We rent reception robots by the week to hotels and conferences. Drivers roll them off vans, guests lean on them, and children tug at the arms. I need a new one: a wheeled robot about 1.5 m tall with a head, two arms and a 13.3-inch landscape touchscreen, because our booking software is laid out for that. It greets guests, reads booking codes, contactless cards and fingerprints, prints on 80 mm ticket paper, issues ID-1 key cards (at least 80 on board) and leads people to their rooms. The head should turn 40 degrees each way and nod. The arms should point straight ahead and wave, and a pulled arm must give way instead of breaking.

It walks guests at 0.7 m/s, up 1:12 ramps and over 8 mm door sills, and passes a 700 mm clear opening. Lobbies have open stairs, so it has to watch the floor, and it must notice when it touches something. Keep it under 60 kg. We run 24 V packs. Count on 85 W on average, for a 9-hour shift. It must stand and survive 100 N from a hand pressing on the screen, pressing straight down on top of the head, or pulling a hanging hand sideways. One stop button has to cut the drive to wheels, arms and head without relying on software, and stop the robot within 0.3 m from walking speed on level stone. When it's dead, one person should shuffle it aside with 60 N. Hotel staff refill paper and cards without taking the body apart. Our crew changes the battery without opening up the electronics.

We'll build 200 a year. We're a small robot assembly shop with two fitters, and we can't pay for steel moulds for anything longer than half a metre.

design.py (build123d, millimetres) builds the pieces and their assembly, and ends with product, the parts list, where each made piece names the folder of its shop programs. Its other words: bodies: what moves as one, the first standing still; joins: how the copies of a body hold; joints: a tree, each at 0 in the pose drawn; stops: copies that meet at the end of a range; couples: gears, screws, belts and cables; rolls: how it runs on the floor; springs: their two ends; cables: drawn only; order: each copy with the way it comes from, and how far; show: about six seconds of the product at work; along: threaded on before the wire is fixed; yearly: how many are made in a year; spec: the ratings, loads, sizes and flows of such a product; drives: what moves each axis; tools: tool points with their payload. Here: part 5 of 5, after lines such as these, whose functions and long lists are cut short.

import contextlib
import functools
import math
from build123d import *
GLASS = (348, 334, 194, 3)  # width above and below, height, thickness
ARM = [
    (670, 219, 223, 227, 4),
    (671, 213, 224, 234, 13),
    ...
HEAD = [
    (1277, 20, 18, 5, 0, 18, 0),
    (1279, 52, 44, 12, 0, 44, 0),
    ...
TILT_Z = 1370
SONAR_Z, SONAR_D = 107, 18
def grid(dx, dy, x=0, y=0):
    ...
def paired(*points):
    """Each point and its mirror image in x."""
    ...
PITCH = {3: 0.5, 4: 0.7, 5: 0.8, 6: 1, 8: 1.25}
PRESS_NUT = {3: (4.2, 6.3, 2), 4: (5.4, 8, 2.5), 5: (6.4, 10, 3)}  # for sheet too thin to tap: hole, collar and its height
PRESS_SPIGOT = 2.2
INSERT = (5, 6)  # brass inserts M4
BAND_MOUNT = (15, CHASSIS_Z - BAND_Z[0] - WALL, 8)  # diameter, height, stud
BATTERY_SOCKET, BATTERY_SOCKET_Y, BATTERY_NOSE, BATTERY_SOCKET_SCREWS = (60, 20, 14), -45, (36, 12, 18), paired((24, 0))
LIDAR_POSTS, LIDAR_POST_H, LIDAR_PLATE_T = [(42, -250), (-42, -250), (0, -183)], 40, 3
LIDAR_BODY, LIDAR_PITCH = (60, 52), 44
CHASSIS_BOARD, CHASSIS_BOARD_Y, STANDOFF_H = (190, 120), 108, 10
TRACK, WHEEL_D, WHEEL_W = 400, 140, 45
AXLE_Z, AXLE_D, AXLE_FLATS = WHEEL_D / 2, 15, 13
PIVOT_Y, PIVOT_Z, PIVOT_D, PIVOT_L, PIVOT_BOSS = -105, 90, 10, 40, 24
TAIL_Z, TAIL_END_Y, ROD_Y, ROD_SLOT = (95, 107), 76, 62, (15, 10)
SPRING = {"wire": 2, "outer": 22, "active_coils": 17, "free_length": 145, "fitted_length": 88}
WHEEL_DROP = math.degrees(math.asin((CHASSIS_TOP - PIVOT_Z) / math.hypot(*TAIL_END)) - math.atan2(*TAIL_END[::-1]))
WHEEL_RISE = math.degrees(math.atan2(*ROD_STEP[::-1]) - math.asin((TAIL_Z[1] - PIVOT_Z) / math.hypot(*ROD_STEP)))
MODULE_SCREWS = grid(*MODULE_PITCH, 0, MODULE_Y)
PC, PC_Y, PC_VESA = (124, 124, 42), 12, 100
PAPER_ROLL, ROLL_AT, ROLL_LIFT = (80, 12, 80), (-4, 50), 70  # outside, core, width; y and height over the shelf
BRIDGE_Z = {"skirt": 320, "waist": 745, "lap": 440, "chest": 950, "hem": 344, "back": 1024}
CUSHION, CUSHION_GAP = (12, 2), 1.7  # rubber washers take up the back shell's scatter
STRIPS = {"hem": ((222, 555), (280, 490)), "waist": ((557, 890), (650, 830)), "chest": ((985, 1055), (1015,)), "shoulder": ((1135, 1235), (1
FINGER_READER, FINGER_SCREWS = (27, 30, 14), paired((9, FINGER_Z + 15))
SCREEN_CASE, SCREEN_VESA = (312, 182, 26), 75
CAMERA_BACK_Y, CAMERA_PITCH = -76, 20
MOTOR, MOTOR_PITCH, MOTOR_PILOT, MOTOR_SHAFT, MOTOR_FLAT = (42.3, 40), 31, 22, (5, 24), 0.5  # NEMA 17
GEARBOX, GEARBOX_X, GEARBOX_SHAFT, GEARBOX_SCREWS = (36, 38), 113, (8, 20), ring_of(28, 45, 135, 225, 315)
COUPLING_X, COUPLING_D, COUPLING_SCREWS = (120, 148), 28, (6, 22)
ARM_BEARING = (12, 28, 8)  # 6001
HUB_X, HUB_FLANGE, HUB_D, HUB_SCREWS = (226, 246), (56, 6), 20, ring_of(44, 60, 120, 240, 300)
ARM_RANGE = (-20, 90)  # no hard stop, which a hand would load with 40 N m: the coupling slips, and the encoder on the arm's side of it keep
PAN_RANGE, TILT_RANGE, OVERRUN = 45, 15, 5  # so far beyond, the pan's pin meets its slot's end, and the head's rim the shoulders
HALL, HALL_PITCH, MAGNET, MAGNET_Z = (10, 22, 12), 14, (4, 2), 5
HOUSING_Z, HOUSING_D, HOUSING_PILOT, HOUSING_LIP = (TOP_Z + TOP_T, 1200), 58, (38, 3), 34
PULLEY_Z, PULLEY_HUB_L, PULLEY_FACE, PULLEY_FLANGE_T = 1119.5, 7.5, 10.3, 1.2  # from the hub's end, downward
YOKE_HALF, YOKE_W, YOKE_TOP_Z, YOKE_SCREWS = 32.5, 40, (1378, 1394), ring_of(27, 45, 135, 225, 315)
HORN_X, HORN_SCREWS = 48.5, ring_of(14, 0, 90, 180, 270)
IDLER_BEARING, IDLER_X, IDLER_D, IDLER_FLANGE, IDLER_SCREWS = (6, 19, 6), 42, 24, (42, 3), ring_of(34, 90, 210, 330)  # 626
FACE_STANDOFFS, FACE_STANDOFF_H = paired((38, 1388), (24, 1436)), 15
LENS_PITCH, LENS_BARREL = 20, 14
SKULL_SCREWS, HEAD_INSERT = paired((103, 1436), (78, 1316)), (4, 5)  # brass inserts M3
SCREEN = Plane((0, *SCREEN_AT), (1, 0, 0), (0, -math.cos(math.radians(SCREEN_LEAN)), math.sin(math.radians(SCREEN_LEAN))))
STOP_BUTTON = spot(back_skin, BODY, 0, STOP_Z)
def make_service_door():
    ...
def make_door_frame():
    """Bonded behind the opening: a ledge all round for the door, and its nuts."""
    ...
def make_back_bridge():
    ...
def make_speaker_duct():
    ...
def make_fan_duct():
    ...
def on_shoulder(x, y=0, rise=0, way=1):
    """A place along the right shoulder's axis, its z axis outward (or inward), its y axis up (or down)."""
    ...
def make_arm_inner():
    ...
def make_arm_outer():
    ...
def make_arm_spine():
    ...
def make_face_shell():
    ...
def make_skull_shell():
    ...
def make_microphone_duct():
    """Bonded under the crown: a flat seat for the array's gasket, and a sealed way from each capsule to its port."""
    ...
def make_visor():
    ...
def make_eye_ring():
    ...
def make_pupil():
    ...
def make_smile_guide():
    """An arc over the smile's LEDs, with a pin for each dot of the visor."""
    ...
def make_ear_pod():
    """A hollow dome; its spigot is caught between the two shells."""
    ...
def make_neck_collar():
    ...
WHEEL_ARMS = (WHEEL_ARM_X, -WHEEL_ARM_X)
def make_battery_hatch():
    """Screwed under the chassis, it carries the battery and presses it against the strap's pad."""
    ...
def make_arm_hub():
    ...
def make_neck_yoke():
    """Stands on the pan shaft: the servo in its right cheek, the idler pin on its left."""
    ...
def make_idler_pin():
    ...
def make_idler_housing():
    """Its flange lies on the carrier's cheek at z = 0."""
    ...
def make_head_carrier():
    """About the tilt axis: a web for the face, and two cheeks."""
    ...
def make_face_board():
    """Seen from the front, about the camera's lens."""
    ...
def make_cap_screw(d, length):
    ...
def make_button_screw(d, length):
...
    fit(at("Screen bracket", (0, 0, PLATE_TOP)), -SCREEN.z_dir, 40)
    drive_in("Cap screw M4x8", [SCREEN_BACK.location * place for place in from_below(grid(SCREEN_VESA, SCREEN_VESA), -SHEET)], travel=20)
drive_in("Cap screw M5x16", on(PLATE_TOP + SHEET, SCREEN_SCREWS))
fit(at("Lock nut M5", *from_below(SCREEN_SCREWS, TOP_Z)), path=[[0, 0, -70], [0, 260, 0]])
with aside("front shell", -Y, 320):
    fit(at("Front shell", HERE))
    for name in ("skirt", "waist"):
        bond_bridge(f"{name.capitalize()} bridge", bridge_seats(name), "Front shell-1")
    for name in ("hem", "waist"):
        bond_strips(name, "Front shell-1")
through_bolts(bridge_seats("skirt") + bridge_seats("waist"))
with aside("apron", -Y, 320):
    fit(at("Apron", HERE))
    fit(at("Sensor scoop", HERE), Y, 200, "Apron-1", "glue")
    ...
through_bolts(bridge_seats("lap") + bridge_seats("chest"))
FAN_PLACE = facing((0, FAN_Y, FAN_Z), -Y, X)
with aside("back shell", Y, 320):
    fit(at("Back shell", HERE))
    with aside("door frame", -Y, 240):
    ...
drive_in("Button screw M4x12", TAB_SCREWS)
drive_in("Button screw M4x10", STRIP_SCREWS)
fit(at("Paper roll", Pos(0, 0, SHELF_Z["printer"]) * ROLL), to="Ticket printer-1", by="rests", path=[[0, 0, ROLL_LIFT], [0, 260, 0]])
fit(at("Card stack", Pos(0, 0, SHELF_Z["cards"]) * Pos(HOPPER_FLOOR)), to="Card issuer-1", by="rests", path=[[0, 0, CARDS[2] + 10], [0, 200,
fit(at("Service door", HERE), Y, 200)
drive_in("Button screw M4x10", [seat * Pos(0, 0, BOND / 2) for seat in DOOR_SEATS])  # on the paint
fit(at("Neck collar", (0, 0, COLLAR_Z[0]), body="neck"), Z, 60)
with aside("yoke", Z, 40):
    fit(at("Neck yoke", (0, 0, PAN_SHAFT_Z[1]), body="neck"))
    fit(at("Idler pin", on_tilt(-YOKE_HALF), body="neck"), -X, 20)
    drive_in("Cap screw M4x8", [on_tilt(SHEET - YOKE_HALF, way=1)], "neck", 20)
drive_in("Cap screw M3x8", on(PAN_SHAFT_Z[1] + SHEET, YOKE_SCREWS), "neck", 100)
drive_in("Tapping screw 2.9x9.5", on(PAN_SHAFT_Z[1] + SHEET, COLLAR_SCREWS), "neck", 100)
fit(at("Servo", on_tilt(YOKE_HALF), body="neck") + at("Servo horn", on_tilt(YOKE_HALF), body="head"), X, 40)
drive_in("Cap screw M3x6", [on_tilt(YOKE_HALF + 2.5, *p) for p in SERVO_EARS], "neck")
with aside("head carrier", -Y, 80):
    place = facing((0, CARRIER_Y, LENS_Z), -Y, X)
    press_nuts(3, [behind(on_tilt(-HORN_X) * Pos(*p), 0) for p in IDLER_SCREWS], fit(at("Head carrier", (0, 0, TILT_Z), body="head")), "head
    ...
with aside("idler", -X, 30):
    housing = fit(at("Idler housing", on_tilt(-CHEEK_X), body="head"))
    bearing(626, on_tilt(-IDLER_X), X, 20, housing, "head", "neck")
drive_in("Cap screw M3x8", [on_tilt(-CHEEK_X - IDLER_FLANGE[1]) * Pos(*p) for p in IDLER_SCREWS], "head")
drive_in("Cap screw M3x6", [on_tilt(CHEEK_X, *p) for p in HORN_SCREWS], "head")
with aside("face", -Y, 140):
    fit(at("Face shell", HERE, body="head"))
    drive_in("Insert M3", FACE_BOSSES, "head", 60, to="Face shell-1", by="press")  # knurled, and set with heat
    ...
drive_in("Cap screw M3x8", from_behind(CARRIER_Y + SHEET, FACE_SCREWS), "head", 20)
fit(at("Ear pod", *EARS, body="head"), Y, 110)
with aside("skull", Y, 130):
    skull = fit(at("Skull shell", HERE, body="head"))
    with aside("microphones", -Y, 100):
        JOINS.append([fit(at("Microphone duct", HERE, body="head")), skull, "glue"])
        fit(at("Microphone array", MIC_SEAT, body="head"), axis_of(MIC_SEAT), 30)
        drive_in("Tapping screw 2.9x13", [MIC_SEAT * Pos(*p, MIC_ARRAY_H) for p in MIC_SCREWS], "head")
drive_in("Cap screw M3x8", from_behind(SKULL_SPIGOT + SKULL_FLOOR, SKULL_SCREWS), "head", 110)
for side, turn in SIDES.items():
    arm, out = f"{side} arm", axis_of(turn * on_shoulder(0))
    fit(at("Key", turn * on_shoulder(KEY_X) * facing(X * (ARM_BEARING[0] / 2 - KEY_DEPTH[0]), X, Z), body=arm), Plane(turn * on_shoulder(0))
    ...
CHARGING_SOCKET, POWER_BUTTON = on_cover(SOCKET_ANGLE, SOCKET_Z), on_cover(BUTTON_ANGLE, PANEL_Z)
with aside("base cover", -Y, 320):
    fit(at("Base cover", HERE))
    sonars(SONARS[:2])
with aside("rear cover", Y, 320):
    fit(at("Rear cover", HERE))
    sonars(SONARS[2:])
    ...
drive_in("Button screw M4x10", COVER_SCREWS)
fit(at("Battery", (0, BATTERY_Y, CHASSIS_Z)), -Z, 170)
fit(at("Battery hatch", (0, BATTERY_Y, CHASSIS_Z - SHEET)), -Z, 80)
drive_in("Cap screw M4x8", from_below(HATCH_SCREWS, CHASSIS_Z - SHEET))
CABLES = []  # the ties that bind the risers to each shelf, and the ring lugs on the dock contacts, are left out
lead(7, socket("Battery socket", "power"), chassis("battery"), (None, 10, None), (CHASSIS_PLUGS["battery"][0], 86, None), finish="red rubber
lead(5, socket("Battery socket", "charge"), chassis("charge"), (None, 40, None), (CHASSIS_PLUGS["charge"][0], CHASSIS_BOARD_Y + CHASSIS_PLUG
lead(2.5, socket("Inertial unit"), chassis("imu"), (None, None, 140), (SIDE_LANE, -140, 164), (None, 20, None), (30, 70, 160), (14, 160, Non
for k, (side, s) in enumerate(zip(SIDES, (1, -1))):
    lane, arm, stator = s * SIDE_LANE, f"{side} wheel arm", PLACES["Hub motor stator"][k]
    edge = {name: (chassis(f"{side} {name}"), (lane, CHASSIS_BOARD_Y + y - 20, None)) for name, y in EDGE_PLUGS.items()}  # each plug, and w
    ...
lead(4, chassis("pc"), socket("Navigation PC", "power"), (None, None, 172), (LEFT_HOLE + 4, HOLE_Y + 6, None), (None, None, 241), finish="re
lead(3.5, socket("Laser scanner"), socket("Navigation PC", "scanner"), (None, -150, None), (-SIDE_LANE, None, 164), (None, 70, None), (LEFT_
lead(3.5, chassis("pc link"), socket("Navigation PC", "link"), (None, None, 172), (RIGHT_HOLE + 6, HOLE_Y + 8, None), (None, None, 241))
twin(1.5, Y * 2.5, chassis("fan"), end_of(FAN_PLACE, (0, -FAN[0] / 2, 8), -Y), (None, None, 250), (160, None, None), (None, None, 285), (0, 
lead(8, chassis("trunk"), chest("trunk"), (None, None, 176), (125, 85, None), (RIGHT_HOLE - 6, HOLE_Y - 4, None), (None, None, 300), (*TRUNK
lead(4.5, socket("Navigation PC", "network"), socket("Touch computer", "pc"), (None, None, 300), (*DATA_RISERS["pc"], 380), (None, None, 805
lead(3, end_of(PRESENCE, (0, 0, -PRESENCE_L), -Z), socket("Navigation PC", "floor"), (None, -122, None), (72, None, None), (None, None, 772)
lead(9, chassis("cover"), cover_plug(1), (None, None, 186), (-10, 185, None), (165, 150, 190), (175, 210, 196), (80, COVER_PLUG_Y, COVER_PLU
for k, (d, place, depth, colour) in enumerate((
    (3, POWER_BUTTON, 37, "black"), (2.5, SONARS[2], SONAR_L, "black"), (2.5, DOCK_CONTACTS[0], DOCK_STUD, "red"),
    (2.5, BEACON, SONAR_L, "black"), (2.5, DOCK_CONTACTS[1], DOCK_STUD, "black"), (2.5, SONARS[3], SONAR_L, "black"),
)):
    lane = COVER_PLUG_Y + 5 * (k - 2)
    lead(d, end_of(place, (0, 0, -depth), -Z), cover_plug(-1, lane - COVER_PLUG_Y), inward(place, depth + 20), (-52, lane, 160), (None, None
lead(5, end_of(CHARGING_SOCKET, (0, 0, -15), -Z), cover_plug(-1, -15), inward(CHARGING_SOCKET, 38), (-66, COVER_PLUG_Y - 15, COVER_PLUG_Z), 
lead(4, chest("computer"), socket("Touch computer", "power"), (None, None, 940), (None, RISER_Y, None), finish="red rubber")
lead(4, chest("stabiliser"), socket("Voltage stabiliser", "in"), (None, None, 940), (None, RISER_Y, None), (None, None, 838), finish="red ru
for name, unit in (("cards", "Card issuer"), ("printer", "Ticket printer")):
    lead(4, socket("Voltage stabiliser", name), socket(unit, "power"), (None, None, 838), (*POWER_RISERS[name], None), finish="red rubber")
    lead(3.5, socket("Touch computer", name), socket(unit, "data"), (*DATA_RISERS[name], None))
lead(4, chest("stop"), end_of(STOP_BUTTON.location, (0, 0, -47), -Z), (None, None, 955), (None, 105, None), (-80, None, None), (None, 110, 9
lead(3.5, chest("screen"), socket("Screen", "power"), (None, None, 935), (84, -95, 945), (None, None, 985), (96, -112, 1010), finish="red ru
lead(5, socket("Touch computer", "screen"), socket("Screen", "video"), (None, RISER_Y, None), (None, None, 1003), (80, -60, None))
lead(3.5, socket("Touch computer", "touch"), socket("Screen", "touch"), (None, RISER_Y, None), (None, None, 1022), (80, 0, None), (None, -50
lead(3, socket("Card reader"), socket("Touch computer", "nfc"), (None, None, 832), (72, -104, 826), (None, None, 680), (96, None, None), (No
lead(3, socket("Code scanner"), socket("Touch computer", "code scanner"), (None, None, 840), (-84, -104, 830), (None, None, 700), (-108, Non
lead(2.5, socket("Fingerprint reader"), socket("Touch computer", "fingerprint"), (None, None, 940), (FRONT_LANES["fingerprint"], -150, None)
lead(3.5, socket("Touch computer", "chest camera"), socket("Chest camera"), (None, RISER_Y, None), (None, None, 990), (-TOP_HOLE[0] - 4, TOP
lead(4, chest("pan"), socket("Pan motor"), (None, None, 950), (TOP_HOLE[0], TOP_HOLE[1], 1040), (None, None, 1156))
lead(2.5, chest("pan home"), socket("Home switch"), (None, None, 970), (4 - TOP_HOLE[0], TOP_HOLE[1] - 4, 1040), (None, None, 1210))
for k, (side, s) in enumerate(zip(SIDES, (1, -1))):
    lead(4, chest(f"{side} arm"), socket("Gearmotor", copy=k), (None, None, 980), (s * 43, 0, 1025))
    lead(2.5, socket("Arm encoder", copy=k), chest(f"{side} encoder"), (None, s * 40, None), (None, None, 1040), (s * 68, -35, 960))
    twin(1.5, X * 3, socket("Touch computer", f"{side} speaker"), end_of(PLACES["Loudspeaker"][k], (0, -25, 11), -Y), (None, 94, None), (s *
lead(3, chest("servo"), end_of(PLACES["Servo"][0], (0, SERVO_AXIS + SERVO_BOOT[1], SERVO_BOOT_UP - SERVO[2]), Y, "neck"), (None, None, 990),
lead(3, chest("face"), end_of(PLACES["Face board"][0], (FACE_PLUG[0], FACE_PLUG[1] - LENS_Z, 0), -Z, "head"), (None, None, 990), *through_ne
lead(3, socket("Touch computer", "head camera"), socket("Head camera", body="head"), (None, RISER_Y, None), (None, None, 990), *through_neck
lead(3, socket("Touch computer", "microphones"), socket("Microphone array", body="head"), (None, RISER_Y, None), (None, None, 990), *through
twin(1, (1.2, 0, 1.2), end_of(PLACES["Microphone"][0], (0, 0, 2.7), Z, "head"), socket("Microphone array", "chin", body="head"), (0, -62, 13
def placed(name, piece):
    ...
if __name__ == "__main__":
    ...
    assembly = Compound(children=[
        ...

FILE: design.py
        *placed("Back bridge", make_back_bridge()),  # Back bridge
        *placed("Cushion", make_ring(CUSHION[0], 4.3, 0, CUSHION[1])),  # Cushion
        *placed("Door frame", make_door_frame()),  # Door frame
        *placed("Speaker duct", make_speaker_duct()),  # Speaker duct
        *placed("Fan duct", make_fan_duct()),  # Fan duct
        *placed("Loudspeaker", make_loudspeaker()),  # Loudspeaker
        *placed("Fan frame", make_fan_frame()),  # Fan frame
        *placed("Fan rotor", make_fan_rotor()),  # Fan rotor
        *placed("Stop switch", make_stop_switch()),  # Stop switch
        *placed("Stop button", make_stop_head()),  # Stop button
        *placed("Stop switch nut", make_ring(29, 22, 0, 6)),  # Stop switch nut
        *placed("Stop contacts", make_stop_contacts()),  # Stop contacts
        *placed("Service door", make_service_door()),  # Service door
        *placed("Paper roll", make_ring(*PAPER_ROLL[:2], -PAPER_ROLL[2] / 2, PAPER_ROLL[2] / 2)),  # Paper roll
        *placed("Card stack", make_card_stack()),  # Card stack
        *placed("Neck collar", make_neck_collar()),  # Neck collar
        *placed("Neck yoke", make_neck_yoke()),  # Neck yoke
        *placed("Press nut M3", make_press_nut(3)),  # Press nut M3
        *placed("Idler pin", make_idler_pin()),  # Idler pin
        *placed("Servo", make_servo_case()),  # Servo
        *placed("Servo horn", make_servo_horn()),  # Servo horn
        *placed("Head carrier", make_head_carrier()),  # Head carrier
        *placed("Head camera", make_head_camera()),  # Head camera
        *placed("Standoff M3x15", make_standoff(3, FACE_STANDOFF_H, 5.5, 6)),  # Standoff M3x15
        *placed("Nut M3", make_nut(3, 5.5, 2.4)),  # Nut M3
        *placed("Face board", make_face_board()),  # Face board
        *placed("Microphone array", make_microphone_array()),  # Microphone array
        *placed("Idler housing", make_idler_housing()),  # Idler housing
        *placed("Bearing 626 outer ring", make_outer_ring(IDLER_BEARING, 10.2)),  # Bearing 626 outer ring
        *placed("Bearing 626 inner ring", make_inner_ring(IDLER_BEARING, 10.2)),  # Bearing 626 inner ring
        *placed("Face shell", make_face_shell()),  # Face shell
        *placed("Insert M3", make_ring(HEAD_INSERT[0], 3, -HEAD_INSERT[1], 0)),  # Insert M3
        *placed("Microphone", make_ring(6, 0, 0, 2.7)),  # Microphone
        *placed("Visor", make_visor()),  # Visor
        *placed("Eye ring", make_eye_ring()),  # Eye ring
        *placed("Pupil", make_pupil()),  # Pupil
        *placed("Smile guide", make_smile_guide()),  # Smile guide
        *placed("Ear pod", make_ear_pod()),  # Ear pod
        *placed("Skull shell", make_skull_shell()),  # Skull shell
        *placed("Microphone duct", make_microphone_duct()),  # Microphone duct
        *placed("Key", make_key()),  # Key
        *placed("Arm inner shell", make_arm_inner()),  # Arm inner shell
        *placed("Insert M4", make_ring(INSERT[0], 4, -INSERT[1], 0)),  # Insert M4
        *placed("Arm outer shell", make_arm_outer()),  # Arm outer shell
        *placed("Arm spine", make_arm_spine()),  # Arm spine
        *placed("Arm hub", make_arm_hub()),  # Arm hub
        *placed("Hole plug", make_hole_plug()),  # Hole plug
        *placed("Battery", make_battery()),  # Battery
        *placed("Battery hatch", make_battery_hatch()),  # Battery hatch
        *placed("Button screw M3x6", make_button_screw(3, 6)),  # Button screw M3x6
        *placed("Button screw M4x10", make_button_screw(4, 10)),  # Button screw M4x10
        *placed("Button screw M4x12", make_button_screw(4, 12)),  # Button screw M4x12
        *placed("Button screw M4x8", make_button_screw(4, 8)),  # Button screw M4x8
        *placed("Button screw M5x10", make_button_screw(5, 10)),  # Button screw M5x10
        *placed("Button screw M5x12", make_button_screw(5, 12)),  # Button screw M5x12
        *placed("Cap screw M3x14", make_cap_screw(3, 14)),  # Cap screw M3x14
        *placed("Cap screw M3x5", make_cap_screw(3, 5)),  # Cap screw M3x5
        *placed("Cap screw M3x6", make_cap_screw(3, 6)),  # Cap screw M3x6
        *placed("Cap screw M3x8", make_cap_screw(3, 8)),  # Cap screw M3x8
        *placed("Cap screw M4x12", make_cap_screw(4, 12)),  # Cap screw M4x12
        *placed("Cap screw M4x6", make_cap_screw(4, 6)),  # Cap screw M4x6
        *placed("Cap screw M4x8", make_cap_screw(4, 8)),  # Cap screw M4x8
        *placed("Cap screw M5x12", make_cap_screw(5, 12)),  # Cap screw M5x12
        *placed("Cap screw M5x16", make_cap_screw(5, 16)),  # Cap screw M5x16
        *placed("Cap screw M5x30", make_cap_screw(5, 30)),  # Cap screw M5x30
        *placed("Cap screw M5x35", make_cap_screw(5, 35)),  # Cap screw M5x35
        *placed("Cap screw M6x16", make_cap_screw(6, 16)),  # Cap screw M6x16
        *placed("Set screw M3x4", make_set_screw(3, 4)),  # Set screw M3x4
        *placed("Set screw M4x10", make_set_screw(4, 10)),  # Set screw M4x10
        *placed("Set screw M4x6", make_set_screw(4, 6)),  # Set screw M4x6
        *placed("Set screw M5x10", make_set_screw(5, 10)),  # Set screw M5x10
        *placed("Set screw M5x8", make_set_screw(5, 8)),  # Set screw M5x8
        *placed("Set screw M6x12", make_set_screw(6, 12)),  # Set screw M6x12
        *placed("Tapping screw 2.9x13", make_tapping_screw(13)),  # Tapping screw 2.9x13
        *placed("Tapping screw 2.9x32", make_tapping_screw(32)),  # Tapping screw 2.9x32
        *placed("Tapping screw 2.9x9.5", make_tapping_screw(9.5)),  # Tapping screw 2.9x9.5
    ])


# ---------------------------------------------------------------- product
WHITE, GREY = "white paint", "#565b63 paint"
ALUMINIUM, SHEET_ALUMINIUM, STEEL, SHEET_STEEL = "aluminium 6061-T6", "aluminium 5052-H32", "mild steel S235", "steel DC01"
MADE = [  # material, finish, pieces
    ("ABS", WHITE, "Base cover, Rear cover, Front shell, Apron, Back shell, Service door"),
    ("ABS", GREY, "Base band"),
    ("PC", "black plastic", "Visor"),
    ("ABS", "white plastic", "Face shell, Skull shell, Arm inner shell, Arm outer shell, Door frame"),
    ("ABS", "#22252a plastic", "Reader niche"),
    ("PA12", WHITE, "Ear pod, Neck collar, Sensor scoop"),
    ("PA12", "#8d949c paint", "Card tray"),
    ("PA12", "#d9dbde paint", "Card guide"),
    ("PA12", "light grey plastic", "Fingerprint cradle, Camera cradle, Ticket guide, Speaker duct, Fan duct, Microphone duct"),
    ("PA12", "light grey plastic", ", ".join(f"{side} {name} strip" for name in STRIPS for side in ("Right", "Left"))),
    ("resin", "white plastic", "Eye ring"),
    ("resin", "black plastic", "Pupil"),
    ("resin", "#4aa3ff plastic", "Smile guide"),
    (STEEL, "zinc steel", "Chassis plate, Ballast, Deck, Shoulder cap, Neck cap"),
    (SHEET_STEEL, "zinc steel", "Battery hatch, Battery strap, Cover bracket, Gusset, Motor bracket, Neck yoke"),
    ("steel S355MC", "zinc steel", "Screen bracket"),  # a press on the screen's lower corner makes 150 MPa, too much for DC01
    (SHEET_STEEL, "zinc steel", "Left lap bracket, Right lap bracket, " + ", ".join(f"{name.capitalize()} bridge" for name in BRIDGE_Z if name != "lap")),
    (SHEET_ALUMINIUM, "aluminium", "Scanner plate, Shelf, Head carrier, Arm spine"),
    (SHEET_ALUMINIUM, WHITE, "Slot plate"),
    ("aluminium 6063-T6", "aluminium", "Front post, Rear post"),
    (ALUMINIUM, "aluminium", "Wheel arm, Axle cap, Pivot fork, Deck spacer, Shoulder plate, Shoulder block, Shoulder spacer, Home disc, Arm hub, Neck housing, Neck spacer, Pan shaft, Stop ring, Idler housing"),
    ("stainless steel 303", "stainless steel", "Spring rod, Idler pin"),
    ("alloy steel 42CrMo4", "blackened steel", "Shoulder shaft"),  # from quenched and tempered bar
    ("brass C360", "nickel", "Dock contact"),
    ("spring steel", "spring steel", "Wheel spring"),
    ("FR4", "green plastic", "Chassis board, Chest board, Face board"),
]


def thread(d, start, end, male=False, pitch=None):
    return {"male": male, "d": d, "pitch": pitch or PITCH[d], "from": listed(start), "to": listed(end)}


def tappings(d, points, start=0, end=7):
    return [thread(d, (*p, start), (*p, end)) for p in points]


def bought(name, grams, material="ABS", finish="black plastic", threads=None, **words):
    return {"bought": name, "material": material, "finish": finish, "grams": grams, **({"threads": threads} if threads else {}), **words}


def standoff(d, length, across, stud, grams):
    name = f"brass hexagon standoff M{d}, {length} long, stud {stud}, {across} across flats"
    return bought(name, grams, "brass", "brass", [thread(d, (0, 0, 0), (0, 0, -stud), True), *tappings(d, [(0, 0)], length, length - stud)])


HUB_MOTOR = "brushless hub motor 5.5 inch, 24 V 150 W, 3 N m, 8 N m peak, with Hall sensors and 1024-line encoder"
CASTOR = "plate swivel castor with 50 mm rubber wheel, 70 high, 40 kg"
GEARMOTOR = "stepper motor NEMA 17 with planetary gearbox 13.7:1, 1.7 A, 3 N m, D shaft 8"
STEPPER = "stepper motor NEMA 17, 1.7 A, 0.42 N m, with plug, D shaft 5"
TILT_SERVO = "digital servo with metal gears and round horn, 7.4 V, 4.4 N m"
STOP = "latching emergency stop button for a 22 mm hole, 2 NC, 3 A"
SWITCH = "latching power push button switch for a 19 mm hole, 5 A"
INLET = "three-pin charging socket for a 16 mm hole, 7 A"
MONITOR = "cased touch monitor 13.3 inch with cover glass, 12 V 9 W, VESA 75"
SONAR = "ultrasonic distance sensor M18 with nut, 5 V"
RECEIVER = "infrared docking beacon receiver M18 with nut, two sectors, 5 V"
BLOWER = "fan 80 mm, 12 V 2 W, 64 m3/h"
STANDARDS = {"Cap screw": "ISO4762", "Button screw": "ISO7380", "Set screw": "ISO4026", "Tapping screw": "TAPPING", "Lock nut": "ISO10511", "Nut": "ISO4032"}
BOUGHT = {
    **{name: {"bought": f"{standard} {name.split()[-1]}"} for name in PLACES for kind, standard in STANDARDS.items() if name.startswith(kind + " ")},
    **{name: {"bought": f"BEARING {name.split()[1]}"} for name in PLACES if name.startswith("Bearing")},
    "Insert M3": {"bought": "INSERT M3x5"},
    "Insert M4": {"bought": "INSERT M4x6"},
    **{f"Press nut M{d}": bought(f"press nut M{d} with knurled spigot for a {hole} hole, steel", 0.06 * d**2, "mild steel", "zinc steel", tappings(d, [(0, 0)], -PRESS_SPIGOT, height)) for d, (hole, _, height) in PRESS_NUT.items()},
    "Stop pin": bought("slotted spring pin ISO 8752 5 x 20, heavy duty, 17.54 kN", 1.82, "spring steel", "oiled spring steel"),
    "Magnet": {"bought": "MAGNET 4x2"},
    "Standoff M3x10": standoff(3, STANDOFF_H, 5.5, 6, 2),
    "Standoff M3x15": standoff(3, FACE_STANDOFF_H, 5.5, 6, 3),
    "Standoff M4x10": standoff(4, STANDOFF_H, 7, 8, 3.6),
    "Band mount": bought("rubber buffer mount 15 x 30, M4 stud and socket, 40 Shore A", 10, "rubber", "black rubber", [thread(4, (0, 0, 0), (0, 0, -BAND_MOUNT[2]), True), *tappings(4, [(0, 0)], BAND_MOUNT[1], BAND_MOUNT[1] - 6)]),
    "Standoff M4x40": standoff(4, LIDAR_POST_H, 7, 8, 14),
    "Cushion": bought("self-adhesive EPDM washer 12 x 4.3 x 2", 0.25, "rubber", "black rubber"),
    "Washer M5": bought("heavy washer DIN 7349 M5, 15 x 2, zinc steel", 2.4, "mild steel", "zinc steel"),
    "Circlip 12": bought("shaft circlip DIN 471 12 x 1, groove 11.5 x 1.1", 0.5, "spring steel", "blackened steel"),
    "Circlip 25": bought("shaft circlip DIN 471 25 x 1.2, groove 23.9 x 1.3", 1.9, "spring steel", "blackened steel"),
    "Key": bought("parallel key DIN6885 A 4 x 4 x 10, steel C45", 1.1, "steel C45", "steel"),
    "Pivot screw": bought("shoulder screw 10 x 40, M8, ISO 7379, 12.9", 39, "alloy steel", "blackened steel", [thread(8, (0, 0, -2.8), (0, 0, -13), True)]),
    "Pivot bush": bought("flanged plain bush 10 x 12 x 10, flange 18, plastic", 0.7, "acetal", "grey plastic"),
    "Hole plug": bought("hole plug 16 mm, flat head 20, panel 0.8 to 3.2", 1, "pa66", "white plastic"),
    "Grommet 14": bought("rubber grommet for a 14 mm hole, 14 x 8, 4 mm panel", 1.2, "rubber", "black rubber"),
    "Grommet 24": bought("rubber grommet for a 24 mm hole, 24 x 18, 4 mm panel", 2.4, "rubber", "black rubber"),
    "Grommet 40": bought("rubber grommet for a 40 mm hole, 40 x 32, 3 mm panel", 8, "rubber", "black rubber"),
    "Battery pad": bought("self-adhesive EPDM foam strip 30 x 6, 150 long", 3.8, "foam", "black rubber"),
    "Hub motor stator": bought(HUB_MOTOR, 1200, "steel", "steel"),
    "Hub motor rotor": bought(HUB_MOTOR, 850, "aluminium", "black paint"),
    "Tyre": bought(HUB_MOTOR, 290, "rubber", "black rubber"),
    "Castor plate": bought(CASTOR, 86, "zinc steel", "zinc steel"),
    "Castor fork": bought(CASTOR, 93, "zinc steel", "zinc steel"),
    "Castor wheel": bought(CASTOR, 33, "rubber", "grey rubber"),
    "Battery": bought("lithium battery pack 24 V 40 Ah, 30 A, with protection board, thermistor, switched output, separate charging input and blind-mate connector", 5300, finish="blue plastic"),
    "Battery socket": bought("floating blind-mate battery connector, 2 poles 45 A, a charging pole 10 A and 2 signal pins", 30, "pa66", threads=tappings(3, BATTERY_SOCKET_SCREWS)),
    "Bumper switch": bought("microswitch V3 with roller lever, changeover, 5 A", 8, "pbt"),
    "Voltage stabiliser": bought("potted DC converter, 18 to 36 V in, 24 V 5 A out, short-circuit proof", 260, "aluminium", "aluminium"),
    "Wheel driver": bought("brushless servo driver 20 to 36 V, 10 A, 25 A peak, RS-485, with 24 V stop input", 180, "aluminium", "black paint"),
    "Brake relay": bought("power relay with flange and push-on terminals, 2 changeover contacts 30 A, coil 24 V 1.7 W", 85, "pbt"),
    "Drop sensor": bought("infrared distance sensor 4 to 30 cm, 5 V", 5),
    "Inertial unit": bought("nine-axis inertial sensor module 5 V", 10),
    "Laser scanner": bought("laser scanner 270 deg, 25 m, 5 V 2.5 W, USB", 190, threads=tappings(3, grid(LIDAR_PITCH, LIDAR_PITCH))),
    "Sonar": bought(SONAR, 6, finish="light grey plastic", threads=[thread(SONAR_D, (0, 0, 0), (0, 0, -SONAR_L), True, 1)]),
    "Sonar nut": bought(SONAR, 1, threads=[thread(SONAR_D, (0, 0, 0), (0, 0, 4), False, 1)]),
    "Beacon receiver": bought(RECEIVER, 6, threads=[thread(SONAR_D, (0, 0, 0), (0, 0, -SONAR_L), True, 1)]),
    "Beacon receiver nut": bought(RECEIVER, 1, threads=[thread(SONAR_D, (0, 0, 0), (0, 0, 4), False, 1)]),
    "Charging socket": bought(INLET, 11.7, "zinc alloy", "nickel", [thread(16, (0, 0, 0), (0, 0, 11.5), True, 1)]),
    "Charging socket nut": bought(INLET, 1.4, "brass", "nickel", [thread(16, (0, 0, 0), (0, 0, 2), False, 1)]),
    "Cover plug": bought("latching in-line plug and socket, 16 ways, 4.2 pitch, 9 A, in a self-adhesive holder", 18, "pa66", "white plastic"),
    "Power switch": bought(SWITCH, 21.6, "stainless steel 304", "stainless steel", [thread(19, (0, 0, 0), (0, 0, -16), True, 1)]),
    "Power button": bought(SWITCH, 3.6, "stainless steel 304", "stainless steel"),
    "Power switch nut": bought(SWITCH, 4.2, "brass", "nickel", [thread(19, (0, 0, 0), (0, 0, 3), False, 1)]),
    "Stop switch": bought(STOP, 14, "pa6", "yellow plastic", [thread(22, (0, 0, -13), (0, 0, -0.5), True, 1.5)]),
    "Stop button": bought(STOP, 14, "pa6", "red plastic"),
    "Stop switch nut": bought(STOP, 4, "pa6", "grey plastic", [thread(22, (0, 0, 0), (0, 0, 6), False, 1.5)]),
    "Stop contacts": bought(STOP, 28, "pa6", "grey plastic"),
    "Navigation PC": bought("fanless mini computer with RS-485, 12 V 20 W, VESA 100", 620, "aluminium", "dark grey paint", tappings(4, grid(PC_VESA, PC_VESA))),
    "Touch computer": bought("cased touchscreen computer with audio amplifier and wireless network, 12 V 10 W", 380, "aluminium", "dark grey paint", tappings(4, MODULE_SCREWS)),
    "Ticket printer": bought("kiosk ticket printer for 80 mm paper, with cutter, drop-in roll and self-feed, 24 V 2 A", 1100, "steel", "dark grey paint"),
    "Card issuer": bought("card dispenser with encoder and rear hopper, 24 V 1.5 A", 1400, "steel", "#d9dbde paint"),
    "Paper roll": bought("thermal paper roll 80 x 80, core 12", 330, "paper", "white plastic", prop=True),
    "Card stack": bought("100 blank cards ID-1", 480, "PVC", "white plastic", prop=True),
    "Screen": bought(MONITOR, 1250, "glass", "black plastic", tappings(4, grid(SCREEN_VESA, SCREEN_VESA), -GLASS[3] - SCREEN_CASE[2], 7 - GLASS[3] - SCREEN_CASE[2])),
    "Display": bought(MONITOR, 120, "LCD panel", "#1b2258 plastic"),
    "Chest camera": bought("camera module with infrared lamp, 5 V, USB", 18, threads=tappings(3, paired((CAMERA_PITCH / 2, 0)))),
    "Head camera": bought("camera module 2 megapixel, 5 V, USB", 22, threads=tappings(3, paired((LENS_PITCH / 2, 0)))),
    "Fingerprint reader": bought("fingerprint reader module 5 V, USB", 28, threads=tappings(3, [(x, 0) for x, _ in FINGER_SCREWS])),
    "Code scanner": bought("code scanner module 5 V, USB", 35),
    "Card reader": bought("contactless card reader module 5 V, USB", 28),
    "Presence sensor": bought("time-of-flight depth sensor in a 24 mm ball mount, 70 x 60 deg, 4 m, 30 frames a second, 5 V, USB", 16, finish="#9a9da2 plastic"),
    "Microphone array": bought("microphone array 6 + 1 with foam gasket, 5 V, USB", 30),
    "Microphone": bought("electret microphone 6 mm", 0.2, "aluminium", "aluminium"),
    "Loudspeaker": bought("loudspeaker 66 mm, 4 ohm, 5 W", 138, "steel", "black paint"),
    "Fan frame": bought(BLOWER, 43.5, "pbt"),
    "Fan rotor": bought(BLOWER, 30, "pbt", "dark grey plastic"),
    "Gearmotor": bought(GEARMOTOR, 520, "steel", "black paint", tappings(3, GEARBOX_SCREWS, 0, -7)),
    "Gearmotor shaft": bought(GEARMOTOR, 13, "steel", "steel"),
    "Slip coupling": bought("friction slip coupling 8 x 12 with flexible disc, set to 4.5 N m", 70, "steel", "blackened steel", [thread(5, (bore / 2, 0, z), (COUPLING_D / 2, 0, z)) for bore, z in zip((GEARBOX_SHAFT[0], ARM_BEARING[0]), COUPLING_SCREWS)]),
    "Home switch": bought("Hall switch module 5 V", 4, threads=tappings(3, [(0, side * HALL_PITCH / 2) for side in (1, -1)])),
    "Arm encoder": bought("absolute angle sensor module for a ring magnet, 360 deg, 5 V, analogue", 4, threads=tappings(3, [(0, side * HALL_PITCH / 2) for side in (1, -1)])),
    "Ring magnet": bought("bonded ring magnet 42 x 32 x 4, magnetised across", 14, "ferrite", "dark grey plastic"),
    "Pan motor": bought(STEPPER, 274, "steel", "black paint", tappings(3, grid(MOTOR_PITCH, MOTOR_PITCH), 0, -4.5)),
    "Pan motor shaft": bought(STEPPER, 6, "steel", "steel"),
    "Large pulley": bought("timing pulley HTD 3M, 60 teeth, 9 mm belt, bore 25", 80, "aluminium 6061", "aluminium", [thread(4, (12.5, 0, -PULLEY_HUB_L / 2), (19, 0, -PULLEY_HUB_L / 2))]),
    "Small pulley": bought("timing pulley HTD 3M, 20 teeth, 9 mm belt, bore 5", 11, "aluminium 6061", "aluminium", [thread(3, (2.5, 0, -PULLEY_HUB_L / 2), (7, 0, -PULLEY_HUB_L / 2))]),
    "Belt": bought("timing belt round-tooth 3 mm, 9 wide, endless, 300 long, 100 teeth", 5.9, "rubber", "black rubber", flexible=True),
    "Servo": bought(TILT_SERVO, 62, "pa6"),
    "Servo horn": bought(TILT_SERVO, 3, "aluminium", "aluminium", tappings(3, HORN_SCREWS, HORN_X - YOKE_HALF, HORN_X - YOKE_HALF - 3)),
}


def joint(name, parent, place, axis, kind="hinge", **words):
    """The body that it moves has the joint's name."""
    return {"name": name, "type": kind, "on": parent, "moves": name, "at": listed(place), "axis": listed(axis), **words}


def drive(name, fixed, moving, rated, peak, speed):
    return {"joint": name, "by": [fixed, moving], "rated": rated, "peak": peak, "speed": speed, "brake": False}


WHEELS = list(enumerate(zip(SIDES, WHEEL_ARMS), 1))
product = {
    "name": "Reception and guide robot",
    "yearly": 200,
    "pieces": {
        **{name: {"folder": name.lower().replace(" ", "_"), "material": material, "finish": finish} for material, finish, names in MADE for name in names.split(", ")},
        **BOUGHT,
    },
    "bodies": BODIES,
    "joins": JOINS,

    "joints": [
        # A wheel drops only where the floor falls away under it
        *[joint(f"{side} wheel arm", "base", (x, PIVOT_Y, PIVOT_Z), X, range=[round(WHEEL_DROP, 2), round(WHEEL_RISE, 2)], holds_by="load") for _, (side, x) in WHEELS],
        *[joint(f"{side} wheel", f"{side} wheel arm", (math.copysign(TRACK / 2, x), 0, AXLE_Z), X) for _, (side, x) in WHEELS],
        *[joint(f"{name} castor", "base", place.position, Z) for name, place in CASTOR_PLACES.items()],
        *[joint(f"{name} castor wheel", f"{name} castor", (place * CASTOR_AXLE).position, axis_of(place * CASTOR_AXLE)) for name, place in CASTOR_PLACES.items()],
        *[joint(f"{side} arm", "base", (turn * on_shoulder(HUB_X[0])).position, -X, range=list(ARM_RANGE)) for side, turn in SIDES.items()],
        joint("neck", "base", (0, 0, HOUSING_Z[1]), Z, range=[-PAN_RANGE, PAN_RANGE]),
        joint("pan motor", "base", PAN_MOTOR.position, Z),
        joint("head", "neck", (0, 0, TILT_Z), X, range=[-TILT_RANGE, TILT_RANGE]),
        joint("fan", "base", FAN_PLACE.position, Y),
        joint("stop button", "base", STOP_BUTTON.origin, -STOP_BUTTON.z_dir, "slide", range=[0, 5], holds_by=["Stop button-1", "Stop switch-1"]),
        joint("power button", "base", POWER_BUTTON.position, -axis_of(POWER_BUTTON), "slide", range=[0, 2.5], holds_by=["Power button-1", "Power switch-1"]),
    ],
    "stops": [
        *[{"joint": f"{side} wheel arm", "at": round(WHEEL_RISE, 2), "between": [f"Wheel arm-{k}", f"Spring rod-{k}"]} for k, (side, _) in WHEELS],
        *[{"joint": f"{side} wheel arm", "at": round(WHEEL_DROP, 2), "between": [f"Wheel arm-{k}", "Chassis plate-1"]} for k, (side, _) in WHEELS],
    ],
    "couples": [{"follows": "pan motor", "drive": "neck", "between": ["Small pulley-1", "Large pulley-1"], "belt": "Belt-1"}],
    "springs": [{"copy": f"Wheel spring-{k}", "from": [f"{side} wheel arm", [x, ROD_Y, TAIL_Z[1]]], "to": ["base", [x, ROD_Y, TAIL_Z[1] + SPRING["fitted_length"]]]} for k, (side, x) in WHEELS],
    "rolls": {"along": [0, -1, 0], "wheels": [*[[f"{side} wheel", f"Tyre-{k}"] for k, (side, _) in WHEELS], *[[f"{name} castor wheel", f"Castor wheel-{k}"] for k, name in enumerate(CASTOR_PLACES, 1) if name != "front"]]},
    "drives": [
        *[drive(f"{side} wheel", f"Hub motor stator-{k}", f"Hub motor rotor-{k}", 3, 8, 820) for k, (side, _) in WHEELS],
        *[drive(f"{side} arm", f"Gearmotor-{k}", f"Gearmotor shaft-{k}", 3, 4.5, 45) for k, side in enumerate(SIDES, 1)],
        drive("neck", "Pan motor-1", "Pan motor shaft-1", 1, 1.2, 60),
        drive("head", "Servo-1", "Servo horn-1", 1.5, 4.2, 45),  # at 7.1 V
    ],
    "tools": [{"on": f"Arm outer shell-{k}", "at": [s * ARM[0][2], 0, ARM[0][0]], "payload_kg": 0} for k, s in ((1, 1), (2, -1))],
    # Rails. The battery (22 to 29 V, 30 A; the power button switches its output) feeds the chassis board through a 30 A fuse.
    # - Charging, 29.4 V 6 A, 7.5 hours: from the dock contacts or the socket through diodes and a 10 A fuse to the battery's own charging input, so that a robot that is
    #   switched off stays dead while it charges. The bare contacts are dead off the dock. The charger's plug bridges the socket's third pin to its minus, which drops
    #   both brake relays whatever the controller does: the robot can't drive off on its lead.
    # - 24 V drives, 25 A, behind the main relay: wheel drivers 2 x 10 A (their own leads; each motor's lead is looped through its brake relay, past which its Hall and
    #   encoder cores run on), and by a 7.5 A fuse and the trunk the chest board's three stepper drivers (1.7 A each) and its 7 V 4 A converter for the tilt servo.
    # - 24 V stop loop, 1.5 A fuse, by the trunk and the stop lead through the button's contacts. It feeds the main relay's coil, the wheel drivers' stop inputs (bus leads)
    #   and the coils of both brake relays (70 mA each, their own leads; the controller switches their low side). On the chest board it also holds
    #   two small relays with 2 changeover contacts each: dropped, they part the shoulder motors from their drivers and short both windings, so that a raised arm sinks slowly.
    #   The button, a flat battery or switching off cuts every drive,
    #   and the brake relays part the motors from their drivers and short their windings. That drags with 190 N at 1 m/s, as far as the tyres grip: the robot stops in 0.2 m
    #   from its cruising 0.7 m/s, and 50 N wheel it clear at 0.2 m/s. It is parked on level floors only. The computers stay alive, and the screen asks for a reset.
    #   A diode returns what the motors generate to the battery past the open main relay.
    # - Precharge, from the stop loop through a 0.35 A resettable fuse, a transistor and 10 ohm 5 W. The controller switches it on for 0.2 s, and closes the main relay
    #   only if the drives' rail has come within 3 V of the battery; at their idle 0.15 A it comes within 2.
    # - 24 V logic, 7.5 A fuse, by the trunk: the chest board's converters, and through the stabiliser the printer (2 A) and the card issuer (1.5 A).
    # - 12 V 3 A, chassis board: navigation PC, fan. 12 V 3 A, chest board: touch computer, screen.
    # - 5 V 1 A, chassis board: its controller, six drop sensors, four bumper switches, four sonars, beacon receiver, inertial unit; RS-485 to wheel drivers, PC and chest board.
    # - 5 V 1 A, chest board: its controller, both arm encoders, the pan's home switch, the servo's signal, the face board.
    # - 5 V by USB: laser scanner, presence sensor (navigation PC); the screen's touch panel, cameras, readers, microphones (touch computer, which also drives the loudspeakers).
    #   The presence sensor watches the floor ahead for steps. The drop sensors back it at the rim, and alone allow 0.1 m/s, at which the robot reverses onto its dock.
    "cables": CABLES,
    "order": STEPS[0],
    "show": [
        {"move": {"roll": 400, "front castor": 90}, "seconds": 1.5},
        {"light": True, "seconds": 0.3},
        {"move": {"neck": -30, "head": 12, "left arm": 35}, "seconds": 1},
        {"move": {"neck": 35, "head": -10, "left arm": 0, "right arm": 80}, "seconds": 1.8},
        {"move": {"neck": 0, "head": 0, "right arm": 0}, "seconds": 1.8},
    ],
    # Mean power: computers, screen, scanner and fan 51 W with their converters' loss; cameras, readers, sensors and boards 8; relays 4; wheel drivers 3;
    # wheels 4 and arms and head 10, at work a third and half of the time; printer and issuer 5. In 9 hours that is 765 of the battery's 960 Wh
    "spec": {
        "grams": 58000, "size": [None, None, 1500], "volts": 24, "watts": 85, "run_hours": 9,
        "loads": [  # a visitor's hand: on the screen, on the crown, and outward at an arm's tip
            {"on": "Screen-1", "newtons": 100, "way": listed(-SCREEN.z_dir), "at": listed(SCREEN.origin)},
            {"on": "Skull shell-1", "newtons": 100, "way": [0, 0, -1], "at": [0, 5, HEAD[-1][0]]},
            {"on": "Arm inner shell-1", "newtons": 100, "way": [1, 0, 0], "at": [ARM[3][1], 0, ARM[3][0]]},
        ],
    },
}
